Subject: Replacement belt tensioner, six-cylinder engine

Hello,

We supply garages with engine parts and want an automatic tensioner for the alternator belt of a six-cylinder car: a unit that keeps a smooth pulley pressed on the back of the belt. We expect to make 60,000 a year and can spend €14 on each, tooling apart.

The engine has two M8 tapped bosses, A and B, 100 mm apart, tightened to 20 N m. B stands 19 mm further forward; the engine wall is flush with A. The belt is a six-rib PK (ISO 9981), 21.4 mm wide. Its centre runs 77.25 mm in front of A and wanders 1.5 mm either way. Seen from the front with B level to the left of A, the pulley's axis on a new belt lies 2.5 mm left of A and 15.3 mm below, pushing upward. Nothing may reach more than 105 mm in front of A. Mass: 1 kg at most.

On a new belt it should press with 350 to 500 N, changing by at most 20% over 8 mm of movement either way. It needs at least 15 mm of movement each way. To stop flutter, it should resist movement either way with at least a fifth of the pressing force. The pulley must be at least 60 mm across and lean no more than 0.5 degrees under load. Belt speed reaches 40 m/s.

Fitters wind it back with a half-inch square-drive wrench, 300 mm long. That should take no more than 150 N, and it must survive 250 N. A 5 mm pin should then hold it back.

It lives in spray, grit and oil at -40 to 120 °C, and should last 4,000 hours without service.

Our plant does stamping, welding, turning, milling, grinding, plastics and rubber moulding, and assembly. Regular suppliers cover forging, sintering, sand and die casting, extrusion, springs, cold heading, heat treatment and coatings.

Regards,
Purchasing

**Design reasoning**

## What the engine leaves free

The rear edge of the belt, with its wander, runs 77.25 - 10.7 - 1.5 = 65 mm in front of boss A. In front of the belt's centre only 105 - 77.25 = 28 mm are free. The spring and pivot therefore go behind the belt, and only the pulley, with its bearing and their seat, stands in its plane.

Three load cases follow:

- **Running:** about 410 N at the pulley.
- **Belt surge:** the arm is forced fully back against spring and friction, about 645 N square to the arm, taken as 680 N.
- **Careless fitter:** 250 N x 0.3 m = 75 N m against the stop.

## Choosing the layout

| Choice | Taken | Alternative | Why it loses |
|---|---|---|---|
| Guiding the pulley | swinging arm | slide | needs a sealed 30 mm stroke, and a wrench can't turn it directly |
| Body | behind the belt | in front | 28 mm of room for a body about 62 mm deep |
| Arm length | 55 mm | 40 mm | with the same coil, wound for the same force, this changes by 23% over 8 mm |
| Spring | round-wire coil, twisted and squeezed | flat spiral | doesn't push along the pivot, so the damper needs its own spring |
| Damper | dry friction disc | hydraulic strut | adds oil seals and a second pivot, against a €14 target |

The housing is a cup about 68 mm across. Its radius and that of a bolt seat add up to about 42 mm, so the pivot goes 44 mm from B. Placed 58 mm from A, it leaves 55 mm to the pulley's axis. The arm swings 40 degrees, 20 each side of the new-belt position.

The price of this layout is that the pulley covers A's bolt. Even with the arm pinned back, the bolt's axis is about 34 mm from the pulley's, inside its 35 mm radius. The bolt goes in behind the pulley and takes a ring spanner, not a socket.

## One coil for the belt and the damper

The coil has 6.5 mm wire, a 50 mm mean diameter and six turns. Its rate is E d⁴/(64 D n) = 206,000 x 1,785/(64 x 50 x 6) = 19,150 N mm per radian, or 0.33 N m a degree. Wound 48 degrees at assembly, it gives 16 N m at the free stop, 22.7 at mid travel and 29.4 at the load stop. At mid travel 22.7/0.055 = 413 N press on the belt.

Bending stress at the load stop is 32 x 29,400/(π x 6.5³) = 1,090 MPa, or about 1,210 with the curvature of the wire. Shear from the axial squeeze brings it to an estimated 1,330. This calls for tempered wire that is peened and preset. Its grade and fatigue life have still to be worked out.

The same coil is squeezed from 74 to 50 mm. At 24 N/mm it pushes arm and housing apart with about 580 N. The arm pulls on the shaft's head, and the shaft pulls a rear plate against a friction disc on the housing's floor. At an assumed coefficient of 0.4 and an effective radius of 25.7 mm, friction is 580 x 0.4 x 0.0257 = 6 N m. The push also takes out end play and follows up to 0.9 mm of wear on the disc, after which the plate meets the rear bush.

Each end of the wire butts on a cast abutment with up to 29.4/0.025 = 1,180 N. A curved backrest a quarter turn away takes the equal sideways reaction, so the spring doesn't load the pivot sideways.

## An overhung pulley that must stay square

The belt pulls 41 mm in front of the middle of the front bush. Two flanged bushes stand at the ends of the housing's tube, 38.3 mm over their flanges. With 0.03 mm of play on the 13.97 mm journal, the arm can tilt 0.03/38.3 rad = 0.045 degrees. At 680 N the shaft sees 680 x 41.25 = 28 N m, which is 105 MPa. Bending of the castings adds an estimated 0.25 degrees. The tread rises 0.5 degrees to the front to offset this lean.

## Stops, wrench and pin

A finger on the arm meets a lug on the housing's wall at the free stop. A heel beside it braces the finger and meets a second lug at the load stop. With 75 N m on the wrench, of which the spring takes 29, that lug sees about 46/0.0355 = 1.3 kN. The socket lies 39 mm from the pivot, so a wrench that points straight outward adds about 0.3 kN.

The square socket has at least 5.7 mm of wall at its corners. Its stress at 75 N m is estimated at 123 MPa, against a yield of about 160. Two 5.2 mm holes line up one degree before the load stop for the pin.

## Pulley, bearing and dirt

At 40 m/s a 70 mm pulley turns at 10,900 a minute. A 6203 bearing, rated at about 9.5 kN, lasts (9,500/680)³ million turns, or about 4,160 hours, even at the surge load. Its 17 mm bore leaves 3.2 mm of wall in the cast spigot round an M10 bolt.

Moulding the pulley round the bearing saves a machined seat and a pressing step, which serves the price. A cast shield behind the bearing and a dished washer in front keep grit off its seals. A seal ring makes a labyrinth of the seam between housing and arm.

## Materials and processes at 60,000 a year

| Piece | Material | Process | What it asks of the shape |
|---|---|---|---|
| Housing, arm | aluminium A380 | pressure die casting; fits machined | pull along the pivot, draft, pockets in place of solid metal, 0.5 mm of stock |
| Pivot shaft | cold-heading steel C10C | headed, knurled, plated; journal ground | plain steps, a tail that can be riveted |
| Rear plate | steel S355 | pressed, phosphated | even 3 mm sheet |
| Friction disc | phenolic (bakelite) | compression moulded | flat face, short tapered keys |
| Spring | spring steel | coiled, stress relieved, peened, preset, zinc-flake coated | no hooks |
| Seal ring | PA6-GF30 | injection moulded | parted at its lip |
| Pulley | PA6-GF30 | injection moulded round the bearing | thin ribs either side of a central web |
| Dust washer | steel S355 | pressed, zinc plated | shallow dish |

Bought: two PTFE-lined bushes, the greased and sealed bearing with a grooved outer ring, an M10 x 30 flange bolt of class 10.9, and a printed tag for the fitter.

## Putting it together against the spring

1. Press the bushes and the seal ring into the housing, and the shaft into the arm.
2. Seat the spring, which stands 24 mm proud.
3. Press the arm to 15 mm from home, wind it past the free stop and press it home.
4. From behind, fit the friction disc and the plate, and rivet the shaft.
5. Fit the pulley with its bearing, then the washer, and tighten the bolt to 30 N m.
6. Tie the tag through the wrench's socket.

The arm's hub stands 1 mm off the front bush, and its cap 1.1 mm off the seal ring's lip, so riveting doesn't clamp the pivot.

## Check against the brief

| Target | Verdict |
|---|---|
| Bosses 100 mm apart, 19 mm step | met; 9 mm holes, and the turning plate clears the engine wall by 1 mm |
| M8 bolts at 20 N m | open; a plain hexagon head presses on about 43 mm² with 290 MPa, over the casting's yield of about 160, so it needs a washer or a flange. The buyer has yet to say which bolts are used |
| Pulley's axis left of A and below, pushing up | met, 2.5 and 15.3 mm at mid travel |
| Belt plane and wander | met when new at the drawn sizes, missed with a worn disc; centre at 77.25 mm, 25.7 mm of flat tread for 24.4. Tolerances and disc wear, which moves the pulley forward, can use up the 0.65 mm to spare on each side. At 0.9 mm of wear the belt's rear edge can stand 0.25 mm off the flat, so the tread must reach further back by that and the tolerances, which have yet to be added up. The arm's front face, 1 mm behind the pulley and only 3 mm thick over the spring, may have to give way, and how far it can has to be worked out too |
| 105 mm depth | met, 94.5 mm |
| 1 kg | met, 890 g |
| 350 to 500 N | met by the spring, 413 N; friction shifts this by up to 110 N either way, out of the band. The fifth asked for would overfill it too, so I read the band as without friction, which the buyer has to confirm |
| 20% over 8 mm | met, about 12%, friction aside |
| 15 mm each way | met, at least 18 mm |
| Resistance of a fifth | 6/22.7 = 0.26 by calculation, 0.20 at the load stop; to be tested, also with oil. The gap of about 0.5 mm round the rear plate is open to it, and may need a seal |
| Pulley 60 mm or more | met, 69.8 mm at its smallest |
| Lean of 0.5 degrees | about 0.3 estimated, more with worn bushes; to be tested |
| 150 N to wind back | about 35.4 N m with friction, so 118 N at 300 mm, or 136 N if the wrench lies back over the pivot; to be tested with the damper |
| 250 N on the wrench | to be tested |
| 5 mm pin | met, 5.2 mm holes; 29/0.0375 = 770 N shears a steel pin with only 39 MPa |
| 40 m/s, -40 to 120 °C, dirt, 4,000 hours | bearing fatigue life suffices, and 10,900 a minute is within its 15,000; grease, disc, bushes, spring, pulley and seals to be tested |
| €14 | not costed, which must be done before release; served by the moulded-on pulley, one spring for two jobs, and stops and spring seats cast in |

Weak spots I accept:

- Spring torque falls by 45% from load stop to free stop. More preload would raise a stress that is already high.
- The bolt seats are small: 12.5 kN on about 99 mm² is 126 MPa at 20 N m, against a yield of about 160. The faces under the bolt heads stay as cast.
- The damper works only if the spring is coiled to its 74 mm free length, not to its fitted pitch.

One I don't accept: an arm that is let fly from the load stop can break the bare cast finger, and then swing on toward the fitter's hands. The finger, its heel and the free stop's lug must be thickened until they survive this, tested by letting the arm fly with no belt on. The tag, which has to come off before the wrench goes in, tells the fitter to ease the arm back with the wrench.

I haven't yet put the thicker stop, the longer tread or the tag into the model below. All three hold up its release, and either of the first two can alter the arm's die.

design.py (build123d, millimetres) builds the pieces and their assembly, and ends with product, the parts list, where each made piece names the folder of its shop programs. Its other words: bodies: what moves as one, the first standing still; joins: how the copies of a body hold; joints: a tree, each at 0 in the pose drawn; holds_by: the pair that keeps a setting, or hand, or load; stops: copies that meet at the end of a range; springs: their two ends; order: each copy with the way it comes from, and how far; show: about six seconds of the product at work; stands: false if it is held, hung or bolted down; mounted: what a wall, door or bench holds; set: formed after fitting; part_of: the larger machine; yearly: how many are made in a year; spec: the ratings, loads, sizes and flows of such a product.

FILE: design.py
"""Belt tensioner. Each piece has z along its axis. Heights run from the rear plate's face toward
the pulley, x points along the arm at its free stop, and angles count from the arm."""
from math import acos, asin, cos, degrees, radians, sin, tan

from build123d import *


# Die castings
DRAFT_OUT, DRAFT_CORE, DRAFT_IN = 1.5, 2, 3  # outsides, deep cores, pockets
EDGE_R, ROOT_R, CORNER_R = 1.4, 0.6, 2.5  # edges, floors of pockets, their corners
STOCK, CHAMFER = 0.5, 0.5  # on machined faces
RIB_W = 3.4
GATE_W, GATE_T, GATE_LAND = 14, 2, 0.3  # the flat where the gate is cut off

# Housing
CUP_R, CUP_REAR, CUP_PART, CUP_TOP = 34.2, 0.5, 13.5, 42
WALL_R, WALL_STEP = 33.5, 0.2
RECESS_R = 30.6
RECESS_FLOOR, FLOOR_TOP, BORE_R = 5, 9, 30.2
TUBE_R, TUBE_TOP, TUBE_BORE, TUBE_ROOT_R, TUBE_WAIST = 11.5, 43, 16, 2, 25
GUSSETS, GUSSET_R, GUSSET_TOP = 8, 20.5, 26
PAD_R, PAD_END, PAD_CREST = 34.9, 47, 69
STEP_FROM, STEP_PART = 100, 23  # the parting steps forward round the short ear
STEP_TO, PAD_TO = 215, 218
LONG_EAR = dict(reach=58, angle=-4.5, r=9, seat=-1, rear=CUP_REAR, part=CUP_PART, front=15)
SHORT_EAR = dict(reach=44, angle=153, r=8.3, seat=18, rear=21.5, part=STEP_PART, front=34)
EAR_WEB, EAR_BOSS_R, LONG_EAR_WALL, SHORT_EAR_WALL, SHORT_EAR_RIB = 5.5, 7.6, 3.8, 3, 6
RELIEF_FLOOR = 12  # pocket in the long ear's front
MOUNT_HOLE, MOUNT_MOUTH, MOUTH_DEPTH, SPOT_FACE_D = 9, 10, 10, 16  # clearance for M8, ISO 273 medium
LABEL_X, LABEL_Y, LABEL_Z = 43, -3.5, 4.5
LUG_R, LUG_W, LUG_TOP = 41.5, 7, 35.5
NOTCH_FROM, NOTCH_TO = 1.5, 8
LOAD_LUG_R, TRAVEL = 37.5, 40

# Arm
ARM_LENGTH = 55
CAP_R, CAP_RIM, ARM_PART, ARM_FRONT = 33.5, 44.5, 61, 62
CAP_BORE_R, CAP_ROOF, CAP_RIB_END, HUB_R, HUB_END = 30.5, 59, 48, 12.5, 45
BOSS_R, LEVER_REAR, LEVER_SLOPE, LEVER_WALL, LEVER_FLOOR, LEVER_CORNER_R = 11.3, 50, 6, 3.8, 58.5, 1.8
FINGER_FROM, FINGER_TO, FINGER_W, FINGER_END, FINGER_BLEND = 33.5, 42, 6.4, 31, 2.5
HEEL_R, HEEL_ARC, FINGER_ROOT_R, FINGER_FOOT_R = 41, 20, 1.5, 5  # the heel braces the finger and meets the load stop
HEEL_CORE_AT, HEEL_CORE_W, HEEL_CORE_L, HEEL_CORE_END = 36, 4.5, 9, 48
SHIELD_R, SHIELD_REAR, SHIELD_FRONT, SHIELD_WALL, SHIELD_BLEND = 26, 59.5, 66, 2.5, 2
TIP_HOLE, TIP_HOLE_END = 13, 55
THREAD_CORE, THREAD_WAIST = 8, 68
SOCKET_AF, SOCKET_AT, SOCKET_BOSS_R, SOCKET_END = 12.8, 39, 15, 49  # for a 1/2 inch square drive, ISO 1174
SOCKET_FOOT_R = 8  # blends the boss into the cap, on the side that the wrench stretches
# Holes in arm and housing for the fitter's 5 mm pin, which holds the arm wound back
LOCK_D, LOCK_AT, LOCK_BOSS_R, LOCK_ANGLE = 5.2, 37.5, 5.5, -115
LOCKED_ANGLE = LOCK_ANGLE - TRAVEL + 1

# Pulley
PULLEY_D, PULLEY_W, PULLEY_REAR = 70, 26.5, 63
RIM_T, RIM_EDGE_R, RIBS, RIB_T, RIB_FOOT_R = 2, 0.4, 33, 1.3, 25
TREAD_DRAFT = 0.5  # rises to the front, against the pulley's tilt under the belt
WEB_T, PULLEY_HUB_R, HUB_LIP = 2, 23, 1.5
PIPS, PIP_AT, PIP_D = 3, 21, 3.2  # the hub is fed through them
BEARING_BORE, BEARING_D, BEARING_W, INNER_RING_D = 17, 40, 12, 24.4  # 6203, ISO 15
GROOVE_W, GROOVE_DEPTH, GROOVE_OFFSET = 3, 0.4, 0.25  # off centre, so that it keys the pulley
SPIGOT_D, SPIGOT_SHORT = 16.99, 0.5  # 17 g6 for the 6203, ends inside its inner ring
BOLT_D, BOLT_L, BOLT_PITCH = 10, 30, 1.5
FLANGE_D, BOLT_AF, BOLT_HEAD_H = 22.3, 15, 9.2  # DIN 6921
BOLT_HOLE = 10.5  # clearance for M10 in washer and spigot, ISO 273 fine
WASHER_D, WASHER_T, WASHER_FLAT_R, WASHER_RISE = 35, 2, 12.5, 1
PULLEY_Z = PULLEY_REAR + PULLEY_W / 2
SHOULDER_Z = PULLEY_Z - BEARING_W / 2
WASHER_Z = SHOULDER_Z + BEARING_W
SPIGOT_END = WASHER_Z - SPIGOT_SHORT

# Pivot and face damper
PLATE_D, PLATE_RING_R, PLATE_STEP, DIMPLE_R, DIMPLE_DEPTH = 60, 15.7, 0.3, 7.3, 1.8
RIVET_D, RIVET_TOP, RIVET_MARK_D = 12, 0.5, 8.4
PLATE_T, NECK_AF = 3, 10  # a hexagon on the shaft drives the plate
SHAFT_HOLE, JOURNAL_D, KNURL_D, HEAD_D, HEAD_H, HEAD_SEAT_D = 14, 13.97, 14.08, 19, 4, 20  # journal 14 f7
BUSH_D, BUSH_L, COLLAR_D, COLLAR_T = 16.05, 17, 22, 1  # wrapped bush for a 16 H7 seat, ISO 3547
COLLAR_SEAT, BUSH_LEAD = 6.7, 1.2
DISC_D, DISC_HOLE = 59, 43  # 6 N m of friction at a coefficient of 0.4
KEYS, KEY_L, KEY_W, KEY_H, KEY_FLANK = 8, 6, 4, 1.5, 15  # wedges, which seat without backlash

# Spring, twisted and squeezed. 0.33 N m a degree: 16 N m at the free stop, 23 at mid travel, 29 at the load stop.
# 24 N a mm: 580 N on the friction disc.
WIRE, COIL_R, TURNS, LEG, PRELOAD, FREE_LENGTH = 6.5, 25, 6, 3, 48, 74
ABUTMENT_T, ABUTMENT_H, BACKREST_ARC = 6, 6, 60
FITTED_LENGTH = CAP_ROOF - FLOOR_TOP
PITCH = (FITTED_LENGTH - WIRE) / TURNS
SPRING_Z, TIP_Z = FLOOR_TOP + WIRE / 2, CAP_ROOF - WIRE / 2

# Seal ring, in the seam between housing and cap
LIP_R, LIP_T = 32.2, 1.4
RING_BORE_R, RING_REAR, RING_FRONT, RING_GRIP, RING_PLAY = 29.2, 34.5, 48, 0.04, 0.3


def lean(height, angle):
    """How far a face at that angle moves aside over that height."""
    return height * tan(radians(angle))


def polar(r, angle):
    return r * cos(radians(angle)), r * sin(radians(angle))


def drafted(outline, z0, z1, angle, end_r=0):
    """An outline at z0, extruded up or down to z1 with draft, and its far edge rounded."""
    with BuildPart() as body:
        extrude(outline, abs(z1 - z0), dir=(0, 0, 1), taper=angle)
        if end_r:
            fillet(faces().sort_by(Axis.Z)[-1].edges(), end_r)
    return Pos(Z=z0) * (body.part if z1 > z0 else body.part.mirror(Plane.XY))


def turned(points, start=0, arc=360):
    """A profile of (radius, height) points, revolved about z."""
    with BuildPart() as body:
        with BuildSketch(Plane.XZ):
            Polygon(*points, align=None)
        revolve(revolution_arc=arc)
    return Rot(Z=start) * body.part


def dished(points, thickness, r):
    """A round pressing: its underside as (radius, height) points, bent at radius r."""
    with BuildPart() as body:
        with BuildSketch(Plane.XZ):
            with BuildLine():
                FilletPolyline(*points, radius=r)
                offset(amount=thickness, side=Side.LEFT)
            make_face()
        revolve()
    return body.part


def disc(r):
    with BuildSketch() as outline:
        Circle(r)
    return outline.sketch


def pin(r, z0, z1, angle=0, end_r=0):
    """A round boss or core pin, of radius r at z0, that tapers toward z1."""
    return drafted(disc(r), z0, z1, angle, end_r)


def bar(x0, x1, y0, y1, r=0.8):
    """A rectangle with round corners."""
    with BuildSketch() as outline:
        with Locations(((x0 + x1) / 2, (y0 + y1) / 2)):
            RectangleRounded(x1 - x0, y1 - y0, r)
    return outline.sketch


def link(r0, r1, length):
    """Two circles along x, joined by their tangents."""
    a = degrees(acos((r0 - r1) / length))
    with BuildSketch() as outline:
        with BuildLine():
            big = CenterArc((0, 0), r0, a, 360 - 2 * a)
            small = CenterArc((length, 0), r1, -a, 2 * a)
            Line(big @ 1, small @ 0)
            Line(small @ 1, big @ 0)
        make_face()
    return outline.sketch


def pocket(r0, r1, length, wall, hub_r, boss_r, corner_r, rib=0):
    """The room in a link between its side walls, its hub, its boss and its rib."""
    with BuildSketch() as outline:
        add(link(r0 - wall, r1 - wall, length))
        Circle(hub_r, mode=Mode.SUBTRACT)
        with Locations((length, 0)):
            Circle(boss_r, mode=Mode.SUBTRACT)
        if rib:
            Rectangle(2 * length, rib, mode=Mode.SUBTRACT)
        fillet(vertices(), corner_r)
    return outline.sketch


def sector(inner_r, outer_r, arc):
    """A piece of a ring that runs clockwise from x, with round corners."""
    with BuildSketch() as outline:
        Polygon((0, 0), polar(2 * outer_r, -arc), (2 * outer_r, 0), align=None)
        Circle(outer_r, mode=Mode.INTERSECT)
        Circle(inner_r, mode=Mode.SUBTRACT)
        fillet(vertices(), 1.1)
    return outline.sketch


def spring_seat(hub_r, gusset_h):
    """One end of the spring room: gussets, ribs that rise with the end turn, the abutment for the wire's
    end, and a quarter turn from it a curved backrest for the sideways reaction."""
    wall = CAP_BORE_R + 1
    rest = COIL_R + WIRE / 2 - lean(WIRE / 2 + PITCH / 4, DRAFT_IN)
    with BuildPart() as seat:
        with PolarLocations(0, GUSSETS):
            add(drafted(bar(hub_r - 2, GUSSET_R, -RIB_W / 2, RIB_W / 2, 1), 0, gusset_h, DRAFT_CORE))
        add(turned([(GUSSET_R, PITCH), (GUSSET_R, gusset_h), (hub_r + 1, gusset_h)]), mode=Mode.SUBTRACT)
        for angle in range(360 // GUSSETS, 360, 360 // GUSSETS):
            rib = bar(GUSSET_R - 3, wall, 0.2 - RIB_W / 2, RIB_W / 2 - 0.2)
            add(Rot(Z=angle) * drafted(rib, 0, PITCH * (angle - 3) / 360, DRAFT_IN))
        add(drafted(bar(GUSSET_R, wall, -LEG - ABUTMENT_T, -LEG), 0, ABUTMENT_H, DRAFT_CORE))
        add(Rot(Z=90 + BACKREST_ARC / 2) * drafted(sector(rest, wall, BACKREST_ARC), 0, PITCH, DRAFT_IN))
    return seat.part


def disc_keys(z, length, height):
    """The wedges on the friction disc's back, or their pockets."""
    key = drafted(bar(-length / 2, length / 2, -KEY_W / 2, KEY_W / 2, 1), z, z + height, KEY_FLANK)
    return PolarLocations((DISC_D + DISC_HOLE) / 4, KEYS) * key


def lock_core(angle, z0, z1):
    """A hole for the lock pin, cored from both ends."""
    return [Pos(polar(LOCK_AT, angle)) * pin((LOCK_D - STOCK) / 2, mouth, (z0 + z1) / 2, DRAFT_IN) for mouth in (z0, z1)]


def gate_land(r, parting):
    return drafted(bar(r - 2, r + GATE_LAND, -GATE_W / 2 - 0.5, GATE_W / 2 + 0.5, 0.4), parting, parting - GATE_T, 1)


def ear(room, reach, angle, r, seat, rear, part, front):
    """A mounting ear with its pocket and bolt boss, as cast."""
    with BuildPart() as body:
        add(drafted(link(CUP_R, r, reach), part, rear, DRAFT_OUT, EDGE_R))
        add(drafted(link(CUP_R, r, reach), part, front, DRAFT_IN, EDGE_R))
        add(drafted(room, rear, front - EAR_WEB, DRAFT_IN, ROOT_R), mode=Mode.SUBTRACT)
        with Locations((reach, 0)):
            add(pin(EAR_BOSS_R, rear + 1, seat - STOCK, DRAFT_OUT))
    return Rot(Z=angle) * body.part


def long_ear_pocket():
    return pocket(CUP_R, LONG_EAR["r"], LONG_EAR["reach"], LONG_EAR_WALL, CUP_R - 0.5, EAR_BOSS_R + 0.1, CORNER_R)


def long_ear_relief():
    """Cores out the long ear from the front."""
    return Rot(Z=LONG_EAR["angle"]) * drafted(long_ear_pocket(), LONG_EAR["front"], RELIEF_FLOOR, DRAFT_IN, ROOT_R)


def raised_pad():
    """The thick part of the wall. It carries the short ear, and runs out in a ramp."""
    with BuildPart() as pad:
        with BuildSketch(Plane.XY.offset(CUP_PART)):
            with BuildLine():
                crest = CenterArc((0, 0), PAD_R, PAD_CREST, PAD_TO - PAD_CREST)
                Polyline(crest @ 1, (0, 0), polar(PAD_R / cos(radians(PAD_CREST - PAD_END)), PAD_END), crest @ 0)
            make_face()
            fillet(vertices().sort_by(Axis.X)[-1], 2)
        extrude(amount=CUP_TOP - CUP_PART, dir=(0, 0, 1), taper=DRAFT_IN)
        step = [(CUP_R, CUP_PART), (LUG_R, CUP_PART), (LUG_R, STEP_PART), (PAD_R - lean(STEP_PART - CUP_PART, DRAFT_IN), STEP_PART)]
        add(turned(step, STEP_FROM, STEP_TO - STEP_FROM), mode=Mode.SUBTRACT)
    return pad.part


def stop_lug(reach, root, top, offset):
    """A stop on the housing's wall. Its drafted face lies flat on that of the arm, which is offset from a radius."""
    face = offset - lean(LEVER_FLOOR - root, DRAFT_OUT)
    return drafted(bar(GUSSET_R, reach, face, face + LUG_W, 1.6), root, top, DRAFT_OUT, ROOT_R)


def housing_casting():
    short_pockets = pocket(CUP_R, SHORT_EAR["r"], SHORT_EAR["reach"], SHORT_EAR_WALL, CUP_R + 0.4, EAR_BOSS_R + 0.1, EDGE_R, SHORT_EAR_RIB)
    inside_long_ear = Rot(Z=LONG_EAR["angle"]) * link(CUP_R - 2, LONG_EAR["r"] - 2, LONG_EAR["reach"])
    label = bar(BORE_R - 2, LABEL_X, LABEL_Y, CUP_R, CORNER_R) & inside_long_ear
    with BuildPart() as housing:
        # Short ear and raised pad
        add(ear(short_pockets, **SHORT_EAR))
        add(turned([(0, 0), (2 * CUP_R, 0), (2 * CUP_R, CUP_TOP), (0, CUP_TOP)], STEP_FROM - 3, STEP_TO - STEP_FROM), mode=Mode.INTERSECT)
        add(raised_pad())
        # Long ear, with the label pad in its pocket
        add(ear(long_ear_pocket(), **LONG_EAR))
        add(long_ear_relief(), mode=Mode.SUBTRACT)
        add(drafted(label, RELIEF_FLOOR - 1, LABEL_Z, DRAFT_IN, ROOT_R))
        add(Rot(Z=-90) * gate_land(CUP_R, CUP_PART))
        # Wall, free stop, load stop, the lock pin's lug, and the notch in the rim
        add(pin(WALL_R, CUP_PART, LUG_TOP, DRAFT_CORE))
        add(pin(WALL_R - WALL_STEP - lean(LUG_TOP - CUP_PART, DRAFT_CORE), LUG_TOP, CUP_TOP, DRAFT_OUT))
        add(stop_lug(LUG_R, RELIEF_FLOOR - 1, LUG_TOP, FINGER_W / 2))
        add(Rot(Z=-TRAVEL - HEEL_ARC) * stop_lug(LOAD_LUG_R, CUP_PART, CUP_TOP, 0).mirror(Plane.XZ))
        lock_lug = bar(GUSSET_R, LOCK_AT + LOCK_BOSS_R, -LOCK_BOSS_R, LOCK_BOSS_R, 4)
        add(Rot(Z=LOCKED_ANGLE) * drafted(lock_lug, STEP_PART, CUP_TOP, DRAFT_OUT, ROOT_R))
        add(drafted(bar(GUSSET_R, LUG_R, NOTCH_FROM, NOTCH_TO), CUP_TOP, LUG_TOP, DRAFT_IN), mode=Mode.SUBTRACT)
        # Plate recess, spring room, pivot tube and spring seat
        add(pin(RECESS_R, CUP_REAR, RECESS_FLOOR, DRAFT_IN, 0.5), mode=Mode.SUBTRACT)
        add(pin(TUBE_R + 1, CUP_TOP, TUBE_TOP))
        with BuildSketch(Plane.XZ):
            Polygon((TUBE_R, TUBE_TOP), (TUBE_R + lean(TUBE_TOP - FLOOR_TOP, DRAFT_CORE), FLOOR_TOP),
                    (BORE_R - lean(CUP_TOP - FLOOR_TOP, DRAFT_CORE), FLOOR_TOP), (BORE_R + lean(TUBE_TOP - CUP_TOP, DRAFT_CORE), TUBE_TOP), align=None)
            inner, outer = vertices().group_by(Axis.Y)[0].sort_by(Axis.X)
            fillet(inner, TUBE_ROOT_R)
            fillet(outer, ROOT_R)
        revolve(mode=Mode.SUBTRACT)
        add(Pos(Z=FLOOR_TOP) * spring_seat(TUBE_R, GUSSET_TOP - FLOOR_TOP))
        # Cored holes: pivot with its lead-ins, rear collar's seat, pockets for the disc's keys, lock pin, bolts
        for mouth, inward in ((COLLAR_SEAT, 2), (TUBE_TOP, -2)):
            add(pin((TUBE_BORE - STOCK) / 2, mouth, TUBE_WAIST, DRAFT_CORE), mode=Mode.SUBTRACT)
            add(pin(TUBE_BORE / 2 + BUSH_LEAD, mouth, mouth + inward, 45), mode=Mode.SUBTRACT)
        add(pin(COLLAR_D / 2 + 0.7, RECESS_FLOOR, COLLAR_SEAT, DRAFT_IN, 0.5), mode=Mode.SUBTRACT)
        add(disc_keys(RECESS_FLOOR, KEY_L + 1, KEY_H + 0.3), mode=Mode.SUBTRACT)
        add(lock_core(LOCKED_ANGLE, STEP_PART, CUP_TOP), mode=Mode.SUBTRACT)
        for e in (LONG_EAR, SHORT_EAR):
            with Locations(polar(e["reach"], e["angle"])):
                add(pin(MOUNT_MOUTH / 2, e["seat"] - STOCK, e["seat"] + MOUTH_DEPTH, DRAFT_IN), mode=Mode.SUBTRACT)
                add(pin((MOUNT_HOLE - STOCK) / 2, e["seat"] + MOUTH_DEPTH, e["front"], DRAFT_IN), mode=Mode.SUBTRACT)
    return housing.part


def make_housing():
    with BuildPart() as housing:
        add(housing_casting())
        Hole(TUBE_BORE / 2)
        with Locations(polar(LOCK_AT, LOCKED_ANGLE)):
            Hole(LOCK_D / 2)
        for e in (LONG_EAR, SHORT_EAR):
            with Locations(polar(e["reach"], e["angle"])):
                add(pin(SPOT_FACE_D / 2, e["seat"], e["seat"] - STOCK), mode=Mode.SUBTRACT)
                Hole(MOUNT_HOLE / 2)
    return housing.part


def stop_cove(offset):
    """A cove between the cap's wall and a face that meets a stop, which is offset from a radius."""
    reach = CAP_R + FINGER_FOOT_R - 0.6
    centre = polar(reach, degrees(asin((offset + FINGER_FOOT_R - 0.5) / reach)))
    with BuildPart() as cove:
        with BuildSketch(Plane.XY.offset(CAP_RIM)):
            Polygon((0, 0), (centre[0], -1), centre, align=None)
        extrude(amount=LEVER_FLOOR - CAP_RIM)
        add(Pos(centre) * pin(FINGER_FOOT_R, CAP_RIM, LEVER_FLOOR, DRAFT_OUT), mode=Mode.SUBTRACT)
    return cove.part


def stop_finger():
    """The lever's middle rib rises into the finger. With its heel it stands on the cap's wall, and blends into the rim."""
    root = FINGER_FROM - lean(CAP_RIM - FINGER_END, DRAFT_OUT)
    with BuildPart() as finger:
        add(stop_cove(FINGER_W / 2))
        add(Rot(Z=-HEEL_ARC) * stop_cove(0).mirror(Plane.XZ))
        add(drafted(bar(CAP_BORE_R, FINGER_TO, -FINGER_W / 2, FINGER_W / 2, 1.5), LEVER_FLOOR, FINGER_END, DRAFT_OUT, ROOT_R))
        add(drafted(sector(CAP_BORE_R, HEEL_R, HEEL_ARC), LEVER_FLOOR, FINGER_END + 1, DRAFT_OUT, 0.3))
        with BuildSketch(Plane.XZ):
            Polygon((0, FINGER_END), (FINGER_FROM, FINGER_END), (root, CAP_RIM), (0, CAP_RIM), align=None)
            fillet(vertices().sort_by(Axis.X)[2], FINGER_ROOT_R)
        revolve(mode=Mode.SUBTRACT)
        # Its outer face blends into the pulley boss
        face, toe = FINGER_TO - 0.4, ARM_LENGTH - BOSS_R + 1
        with BuildSketch(Plane.XZ):
            Polygon((face - 1, CAP_RIM), (face - 0.1, CAP_RIM), (face, LEVER_REAR), (toe, LEVER_REAR),
                    (toe, LEVER_FLOOR), (face - 1, LEVER_FLOOR), align=None)
            fillet(vertices().sort_by_distance((face, LEVER_REAR))[0], FINGER_BLEND)
        extrude(amount=FINGER_W / 2 - 1, both=True)
    return finger.part


def heel_core(margin=0):
    """Cores out the heel's root from the front."""
    half = HEEL_CORE_W / 2 + margin
    return drafted(bar(HEEL_CORE_AT - half, HEEL_CORE_AT + half, -HEEL_CORE_L - margin, margin, 2), ARM_FRONT, HEEL_CORE_END, DRAFT_IN)

def tool_lug():
    """Carries the square socket and the lock pin's hole, behind the belt's track."""
    with BuildSketch() as outline:
        Circle(CAP_R - 0.2)
        add(Rot(Z=-90) * link(SOCKET_BOSS_R, SOCKET_BOSS_R, SOCKET_AT))
        add(Rot(Z=LOCK_ANGLE) * link(LOCK_BOSS_R + 3, LOCK_BOSS_R, LOCK_AT))
        fillet(vertices().sort_by_distance((SOCKET_BOSS_R, -CAP_R))[0], SOCKET_FOOT_R)
        fillet(vertices().sort_by_distance(polar(LOCK_AT + LOCK_BOSS_R, LOCK_ANGLE))[0], CORNER_R)
    with BuildPart() as lug:
        add(drafted(outline.sketch, ARM_PART, SOCKET_END, DRAFT_OUT, ROOT_R))
        add(drafted(outline.sketch, ARM_PART, ARM_FRONT, DRAFT_IN, 0.8))
        add(Rot(Z=LOCK_ANGLE) * drafted(link(LOCK_BOSS_R, LOCK_BOSS_R - 0.5, LOCK_AT), SOCKET_END + 1, CAP_RIM, DRAFT_OUT, ROOT_R))
    return lug.part


def socket(margin=0):
    """The square hole by which the fitter winds the arm back."""
    half = SOCKET_AF / 2 + lean(ARM_FRONT - SOCKET_END, DRAFT_OUT) + margin
    return Pos(Y=-SOCKET_AT) * drafted(bar(-half, half, -half, half), ARM_FRONT, SOCKET_END, DRAFT_OUT)


def arm_casting():
    pockets = pocket(CAP_R, BOSS_R, ARM_LENGTH, LEVER_WALL, CAP_R, BOSS_R, LEVER_CORNER_R, FINGER_W - 0.6)
    with BuildPart() as arm:
        # Lever, sloping toward the cap, blended into the bearing shield
        knee = Vector(ARM_LENGTH - BOSS_R - 1, 0, LEVER_REAR)
        add(drafted(link(CAP_R - 0.3, BOSS_R, ARM_LENGTH), ARM_PART, LEVER_REAR, DRAFT_OUT))
        split(bisect_by=Plane(knee, z_dir=(lean(1, LEVER_SLOPE), 0, 1)))
        fillet([e for e in edges() if e.bounding_box().max.Z < SHIELD_REAR and (e.center() - knee).length > 1], 1)
        with Locations((ARM_LENGTH, 0)):
            add(pin(SHIELD_R, ARM_PART, SHIELD_REAR, DRAFT_IN, EDGE_R))
        on_shield = edges().filter_by_position(Axis.Z, SHIELD_REAR - 0.001, SHIELD_REAR + 0.001)
        fillet([e for e in on_shield if e.distance_to((ARM_LENGTH, 0, SHIELD_REAR)) < BOSS_R + 1], SHIELD_BLEND)
        add(drafted(pockets, LEVER_REAR, LEVER_FLOOR, DRAFT_IN, ROOT_R), mode=Mode.SUBTRACT)
        add(drafted(link(CAP_R, BOSS_R, ARM_LENGTH), ARM_PART, ARM_FRONT, DRAFT_IN, 0.8))
        add(stop_finger())
        add(tool_lug())
        # Cap, hub and spring seat
        add(pin(CAP_R, ARM_PART, CAP_RIM, DRAFT_OUT, 0.5))
        add(Rot(Z=180) * gate_land(CAP_R, ARM_PART))
        add(pin(CAP_BORE_R, CAP_RIM, CAP_ROOF, DRAFT_IN, ROOT_R), mode=Mode.SUBTRACT)
        add(pin(HUB_R, CAP_ROOF, HUB_END, DRAFT_IN))
        add(Pos(Z=CAP_ROOF) * Rot(X=180) * spring_seat(HUB_R, CAP_ROOF - CAP_RIB_END))
        # Shield's skirt, spigot and cored bolt hole
        with Locations((ARM_LENGTH, 0)):
            add(pin(SHIELD_R, ARM_PART, SHIELD_FRONT, DRAFT_IN, 0.5))
            add(pin(SHIELD_R - SHIELD_WALL, SHIELD_FRONT, ARM_FRONT, DRAFT_IN, ROOT_R), mode=Mode.SUBTRACT)
            add(pin(BOSS_R, ARM_FRONT, SHOULDER_Z + STOCK, DRAFT_OUT))
            add(pin(SPIGOT_D / 2 + 0.7, SHOULDER_Z, SPIGOT_END + STOCK, DRAFT_OUT))
            add(pin(TIP_HOLE / 2, LEVER_REAR, TIP_HOLE_END, DRAFT_IN, ROOT_R), mode=Mode.SUBTRACT)
            add(pin(THREAD_CORE / 2, TIP_HOLE_END, THREAD_WAIST, DRAFT_IN), mode=Mode.SUBTRACT)
            add(pin(BOLT_HOLE / 2 - STOCK, SPIGOT_END + STOCK, THREAD_WAIST, DRAFT_IN), mode=Mode.SUBTRACT)
        # Cored holes in the heel, and for wrench, lock pin and shaft
        add([heel_core(), socket()], mode=Mode.SUBTRACT)
        add(lock_core(LOCK_ANGLE, CAP_RIM, ARM_FRONT), mode=Mode.SUBTRACT)
        add(pin((HEAD_SEAT_D - STOCK) / 2, ARM_FRONT, ARM_FRONT - HEAD_H + STOCK, DRAFT_IN), mode=Mode.SUBTRACT)
        add(pin((SHAFT_HOLE - STOCK) / 2, ARM_FRONT - HEAD_H + STOCK, HUB_END, DRAFT_IN), mode=Mode.SUBTRACT)
    return arm.part


def make_arm():
    r, top = SPIGOT_D / 2, SPIGOT_END + STOCK
    round_spigot = [(r, SHOULDER_Z), (BOSS_R, SHOULDER_Z), (BOSS_R, top), (0, top),
                    (0, SPIGOT_END), (r - CHAMFER, SPIGOT_END), (r, SPIGOT_END - CHAMFER)]
    with BuildPart() as arm:
        add(arm_casting())
        with Locations((0, 0, ARM_FRONT)):
            CounterBoreHole(SHAFT_HOLE / 2, HEAD_SEAT_D / 2, HEAD_H)
        with Locations(polar(LOCK_AT, LOCK_ANGLE)):
            Hole(LOCK_D / 2)
        with Locations((ARM_LENGTH, 0)):
            add(turned(round_spigot), mode=Mode.SUBTRACT)
        # The thread begins under the shoulder, so that the bolt doesn't pull on the spigot
        with Locations((ARM_LENGTH, 0, SPIGOT_END)):
            CounterBoreHole(BOLT_D / 2, BOLT_HOLE / 2, SPIGOT_END - SHOULDER_Z)
    return arm.part


def make_shaft():
    """Headed pivot, knurled in the arm, with its tail riveted over the plate."""
    shoulder, seat = DIMPLE_DEPTH + PLATE_T, ARM_FRONT - HEAD_H
    with BuildPart() as shaft:
        with BuildSketch(Plane.XZ):
            Polygon((0, shoulder), (JOURNAL_D / 2 - 0.3, shoulder), (JOURNAL_D / 2, shoulder + 0.8), (JOURNAL_D / 2, HUB_END),
                    (KNURL_D / 2, HUB_END + CHAMFER), (KNURL_D / 2, seat), (0, seat), align=None)
        revolve()
        add(pin(HEAD_D / 2, seat, ARM_FRONT, end_r=0.8))
        with BuildSketch(Plane.XY.offset(DIMPLE_DEPTH)):
            RegularPolygon(NECK_AF / 2, 6, major_radius=False)
        extrude(amount=PLATE_T)
        add(pin(RIVET_D / 2, DIMPLE_DEPTH, RIVET_TOP, end_r=1))
        add(pin(RIVET_MARK_D / 2, RIVET_TOP, RIVET_TOP + 0.15), mode=Mode.SUBTRACT)
    return shaft.part


def plate_form(radius):
    """The rear plate as pressed: a shallow ring step, and a dimple that sinks the rivet head."""
    return dished([(0, DIMPLE_DEPTH), (DIMPLE_R, DIMPLE_DEPTH), (DIMPLE_R + 2.5, PLATE_STEP),
                   (PLATE_RING_R - 0.5, PLATE_STEP), (PLATE_RING_R + 0.5, 0), (radius, 0)], PLATE_T, 3.5)


def make_plate():
    with BuildPart() as plate:
        add(plate_form(PLATE_D / 2))
        with BuildSketch():
            RegularPolygon(NECK_AF / 2, 6, major_radius=False)
        extrude(amount=DIMPLE_DEPTH + PLATE_T, mode=Mode.SUBTRACT)
    return plate.part


def make_friction_disc():
    """A friction lining, keyed to the housing's floor; the rear plate rubs on it."""
    thickness = RECESS_FLOOR - PLATE_T
    with BuildPart() as lining:
        with BuildSketch():
            Circle(DISC_D / 2)
            Circle(DISC_HOLE / 2, mode=Mode.SUBTRACT)
        extrude(amount=thickness)
        add(disc_keys(thickness, KEY_L, KEY_H))
    return lining.part


def make_bush():
    with BuildPart() as bush:
        add(pin(COLLAR_D / 2, 0, -COLLAR_T))
        add(pin(BUSH_D / 2, 0, BUSH_L - COLLAR_T))
        chamfer(edges().sort_by(Axis.Z)[-1], CHAMFER)
        Hole(SHAFT_HOLE / 2)
    return bush.part


def make_spring():
    """Both ends butt against cast abutments, so winding the arm back opens the coil."""
    with BuildPart() as spring:
        with BuildLine():
            Helix(PITCH, TURNS * PITCH, COIL_R)
        with BuildSketch(Plane.XZ):
            with Locations((COIL_R, 0)):
                Circle(WIRE / 2)
        sweep(is_frenet=True)
        extrude(faces().filter_by(GeomType.PLANE), LEG)
    return spring.part


def make_seal_ring():
    """Pushed into the housing's rim, whose notch it closes. It laps into the cap, which makes the seam a labyrinth."""
    lip, collar = CUP_TOP + LIP_T, CAP_BORE_R - RING_PLAY
    with BuildPart() as ring:
        add(pin(BORE_R + RING_GRIP, CUP_TOP, RING_REAR, DRAFT_CORE))
        add(pin(LIP_R, CUP_TOP, lip))
        add(pin(collar, lip, RING_FRONT, DRAFT_IN))
        add(drafted(bar(BORE_R - 2, BORE_R + 0.6, NOTCH_FROM + 0.2, NOTCH_TO - 0.2), CUP_TOP, LUG_TOP + 0.3, DRAFT_IN))
        for end in (RING_REAR, RING_FRONT):
            add(pin(RING_BORE_R + lean(abs(end - CUP_TOP), 0.5), end, CUP_TOP, 0.5), mode=Mode.SUBTRACT)
    return ring.part


def bearing_groove():
    """The groove in the middle of the outer ring, which the pulley fills."""
    r, half = BEARING_D / 2, GROOVE_W / 2
    return pin(r, -half, half) - Pos(X=GROOVE_OFFSET) * pin(r - GROOVE_DEPTH, -half, half)


def make_pulley():
    """Ribbed alike on both sides of its web. The hub's lips close over the bearing's outer ring."""
    r, half, ring_r, ring_z = PULLEY_D / 2, PULLEY_W / 2, BEARING_D / 2, BEARING_W / 2
    rim_r, hub_z, taper = r - RIM_T, ring_z + HUB_LIP, lean(half, TREAD_DRAFT)
    side = [(ring_r, ring_z), (ring_r - HUB_LIP, ring_z), (ring_r - HUB_LIP, hub_z), (PULLEY_HUB_R, hub_z),
            (PULLEY_HUB_R + lean(hub_z, 1), WEB_T / 2), (rim_r - lean(half, 1), WEB_T / 2), (rim_r, half)]
    with BuildPart() as rib:
        with BuildSketch():
            with Locations(((PULLEY_HUB_R + rim_r) / 2, 0)):
                Rectangle(rim_r - PULLEY_HUB_R + 2, RIB_T)
        extrude(amount=half - 0.5, taper=0.75)
        with BuildSketch(Plane.XZ):
            Polygon((ring_r, hub_z - 0.5), (RIB_FOOT_R, hub_z - 0.5), (rim_r, half - 0.5), (ring_r, half), align=None)
        extrude(amount=RIB_T, both=True, mode=Mode.SUBTRACT)
        mirror(about=Plane.XY)
    with BuildPart() as pulley:
        with BuildSketch(Plane.XZ):
            Polygon(*[(x, -z) for x, z in side], (r - taper, -half), (r + taper, half), *side[::-1], align=None)
            fillet(vertices().filter_by(lambda v: abs(v.Y) > hub_z + 1), RIM_EDGE_R)
            fillet(vertices().filter_by(lambda v: abs(v.Y) < WEB_T), ROOT_R)
        revolve()
        with PolarLocations(0, RIBS):
            add(rib.part)
        add(bearing_groove())
        with PolarLocations(PIP_AT, PIPS):
            add(pin(PIP_D / 2, hub_z, half, DRAFT_IN))
    return pulley.part


def washer_form(radius):
    """The dust washer as pressed: its rim stands clear of the bearing's seal and outer ring."""
    return dished([(0, 0), (WASHER_FLAT_R, 0), (WASHER_FLAT_R + 2, WASHER_RISE), (radius, WASHER_RISE)], WASHER_T, 4)


def make_washer():
    with BuildPart() as washer:
        add(washer_form(WASHER_D / 2))
        Hole(BOLT_HOLE / 2)
    return washer.part


def make_inner_ring():
    return turned([(BEARING_BORE / 2, 0), (INNER_RING_D / 2, 0), (INNER_RING_D / 2, BEARING_W), (BEARING_BORE / 2, BEARING_W)])


def make_outer_ring():
    """With the balls and both seals, which stand back from its faces."""
    lip, land, r, w, back = INNER_RING_D / 2 + 0.2, BEARING_D / 2 - 3, BEARING_D / 2, BEARING_W, 0.3
    ring = turned([(lip, back), (land, back), (land, 0), (r, 0), (r, w), (land, w), (land, w - back), (lip, w - back)])
    return ring - Pos(Z=w / 2) * bearing_groove()


def make_bolt():
    r, point = BOLT_D / 2, 1.3
    with BuildPart() as bolt:
        add(turned([(0, -BOLT_L), (r - point, -BOLT_L), (r, point - BOLT_L), (r, 0), (FLANGE_D / 2, 0), (FLANGE_D / 2, 1.5), (7, 3), (0, 3)]))
        with BuildSketch():
            RegularPolygon(BOLT_AF / 2, 6, major_radius=False)
        extrude(amount=BOLT_HEAD_H)
    return bolt.part


POSE = Plane((0, 0, SOCKET_AT + SOCKET_BOSS_R), x_dir=(-1, 0, 0), z_dir=(0, 1, 0)).location
AT_PULLEY = POSE * Pos(X=ARM_LENGTH)
FRONT, REAR, BELT = [0, 1, 0], [0, -1, 0], [0, 0, -1]


def spot(frame, x, y, z):
    return tuple((frame * Pos(x, y, z)).position)


if __name__ == "__main__":
    bush = make_bush()
    assembly = Compound(children=[
        POSE * make_housing(),  # Housing-1
        POSE * Pos(Z=COLLAR_SEAT) * bush,  # Bush-1
        POSE * Pos(Z=TUBE_TOP) * Rot(X=180) * bush,  # Bush-2
        POSE * Pos(Z=PLATE_T) * make_friction_disc(),  # Friction disc-1
        POSE * Pos(Z=SPRING_Z) * make_spring(),  # Spring-1
        POSE * make_seal_ring(),  # Seal ring-1
        POSE * make_arm(),  # Arm-1
        POSE * make_shaft(),  # Pivot shaft-1
        POSE * make_plate(),  # Rear plate-1
        AT_PULLEY * Pos(Z=PULLEY_Z) * make_pulley(),  # Pulley-1
        AT_PULLEY * Pos(Z=SHOULDER_Z) * make_outer_ring(),  # Bearing outer ring-1
        AT_PULLEY * Pos(Z=SHOULDER_Z) * make_inner_ring(),  # Bearing inner ring-1
        AT_PULLEY * Pos(Z=WASHER_Z) * make_washer(),  # Dust washer-1
        AT_PULLEY * Pos(Z=WASHER_Z + WASHER_T) * make_bolt(),  # Pulley bolt-1
    ])

BEARING = "ball bearing 6203-2RS C3 for tensioner pulleys, grooved outer ring, grease for 160 C and 15000 rpm"
product = {
    "name": "Belt tensioner",
    "yearly": 60000,
    "part_of": "car engine",
    "stands": False,
    # By the engine's two M8 bolts. The one in the long ear goes in with the arm pinned back, and takes a ring spanner.
    "mounted": ["Housing-1"],
    "pieces": {
        "Housing": {"folder": "housing", "material": "aluminium A380", "finish": "#9a9998 blasted aluminium"},
        "Arm": {"folder": "arm", "material": "aluminium A380", "finish": "#9a9998 blasted aluminium"},
        "Pivot shaft": {"folder": "shaft", "material": "cold-heading steel C10C", "finish": "zinc steel", "set": True},
        "Rear plate": {"folder": "plate", "material": "structural steel S355", "finish": "#5c5652 phosphated steel"},
        "Friction disc": {"folder": "friction_disc", "material": "bakelite", "finish": "#3b332c plastic"},
        "Seal ring": {"folder": "seal_ring", "material": "PA6-GF30", "finish": "black plastic"},
        "Spring": {"folder": "spring", "material": "spring steel", "finish": "zinc flake steel"},
        "Pulley": {"folder": "pulley", "material": "PA6-GF30", "finish": "black plastic"},
        "Dust washer": {"folder": "washer", "material": "structural steel S355", "finish": "zinc steel"},
        "Bush": {"bought": f"flanged wrapped bush ISO 3547, {SHAFT_HOLE} x {TUBE_BORE} x {BUSH_L}, flange {COLLAR_D} x {COLLAR_T}, PTFE lined",
                 "material": "steel-backed bronze", "finish": "tin", "grams": 7},
        "Bearing inner ring": {"bought": BEARING, "material": "bearing steel 100Cr6", "finish": "steel", "grams": 20},
        "Bearing outer ring": {"bought": BEARING, "material": "bearing steel 100Cr6", "finish": "steel", "grams": 45},
        "Pulley bolt": {"bought": f"flange bolt DIN 6921 M{BOLT_D}x{BOLT_L}, class 10.9, with thread locker",
                        "material": "bolt steel 23MnB4", "finish": "zinc steel", "grams": 32,
                        "threads": [{"male": True, "d": BOLT_D, "pitch": BOLT_PITCH, "from": [0, 0, 0], "to": [0, 0, -BOLT_L]}]},
    },
    "bodies": {
        "housing": ["Housing-1", "Bush-1", "Bush-2", "Friction disc-1", "Spring-1", "Seal ring-1"],
        "arm": ["Arm-1", "Pivot shaft-1", "Rear plate-1", "Bearing inner ring-1", "Dust washer-1", "Pulley bolt-1"],
        "pulley": ["Pulley-1", "Bearing outer ring-1"],
    },
    "joins": [
        ["Bush-1", "Housing-1", "press"],
        ["Bush-2", "Housing-1", "press"],
        ["Seal ring-1", "Housing-1", "press"],
        ["Pivot shaft-1", "Arm-1", "press"],
        ["Pivot shaft-1", "Rear plate-1", "stake"],
        ["Pulley-1", "Bearing outer ring-1", "overmould"],
    ],
    "joints": [
        {"name": "swing", "type": "hinge", "on": "housing", "moves": "arm", "at": spot(POSE, 0, 0, CUP_TOP), "axis": REAR,
         "range": [0, TRAVEL], "holds_by": "load"},
        {"name": "spin", "type": "hinge", "on": "arm", "moves": "pulley", "at": spot(AT_PULLEY, 0, 0, PULLEY_Z), "axis": FRONT},
    ],
    "stops": [{"joint": "swing", "at": at, "between": ["Arm-1", "Housing-1"]} for at in (0, TRAVEL)],
    "springs": [{"copy": "Spring-1", "from": ["housing", spot(POSE, COIL_R, -LEG, SPRING_Z)], "to": ["arm", spot(POSE, COIL_R, LEG, TIP_Z)]}],
    "order": [
        {"put": ["Housing-1"]},
        {"put": ["Bush-1"], "from": REAR, "travel": 30},
        {"put": ["Bush-2"], "from": FRONT, "travel": 20},
        {"put": ["Seal ring-1"], "from": FRONT, "travel": 20},
        {"put": ["Spring-1"], "from": FRONT, "travel": 45},
        {"group": "arm", "steps": [
            {"put": ["Arm-1"]},
            {"put": ["Pivot shaft-1"], "from": FRONT, "travel": 75}]},
        # The free spring stands 24 proud. A fixture presses the arm on it to 15 from home, winds it past the free stop,
        # presses it home and holds it until the shaft is riveted
        {"put": ["@arm"], "from": FRONT, "travel": 55},
        {"put": ["Friction disc-1"], "from": REAR, "travel": 15},
        {"put": ["Rear plate-1"], "from": REAR, "travel": 15},
        {"group": "pulley", "steps": [
            {"put": ["Bearing inner ring-1", "Bearing outer ring-1"]},
            # The pulley is moulded round the bearing, and is not pushed on
            {"put": ["Pulley-1"], "from": FRONT, "travel": 30}]},
        {"put": ["@pulley"], "from": FRONT, "travel": 25},
        {"put": ["Dust washer-1"], "from": FRONT, "travel": 15},
        # Tightened to 30 N m
        {"put": ["Pulley bolt-1"], "from": FRONT, "travel": 40},
    ],
    "show": [
        {"move": {"swing": TRAVEL}, "seconds": 1.2},
        {"move": {"swing": TRAVEL / 2}, "seconds": 0.8},
        {"move": {"spin": 540, "swing": TRAVEL / 2 + 6}, "seconds": 1, "steady": True},
        {"move": {"spin": 1080, "swing": TRAVEL / 2 - 6}, "seconds": 1, "steady": True},
        {"move": {"spin": 1620, "swing": TRAVEL / 2}, "seconds": 1, "steady": True},
        {"move": {"swing": 0}, "seconds": 1},
    ],
    "spec": {
        "grams": 890,
        "mates": [["Housing-1", "holes 100"]],
        # The belt against spring and damper at full travel, and a hand's 250 N on a 300 mm wrench
        "loads": [{"on": "Pulley-1", "newtons": 680, "way": BELT}, {"joint": "swing", "newton_metres": 75}],
    },
}
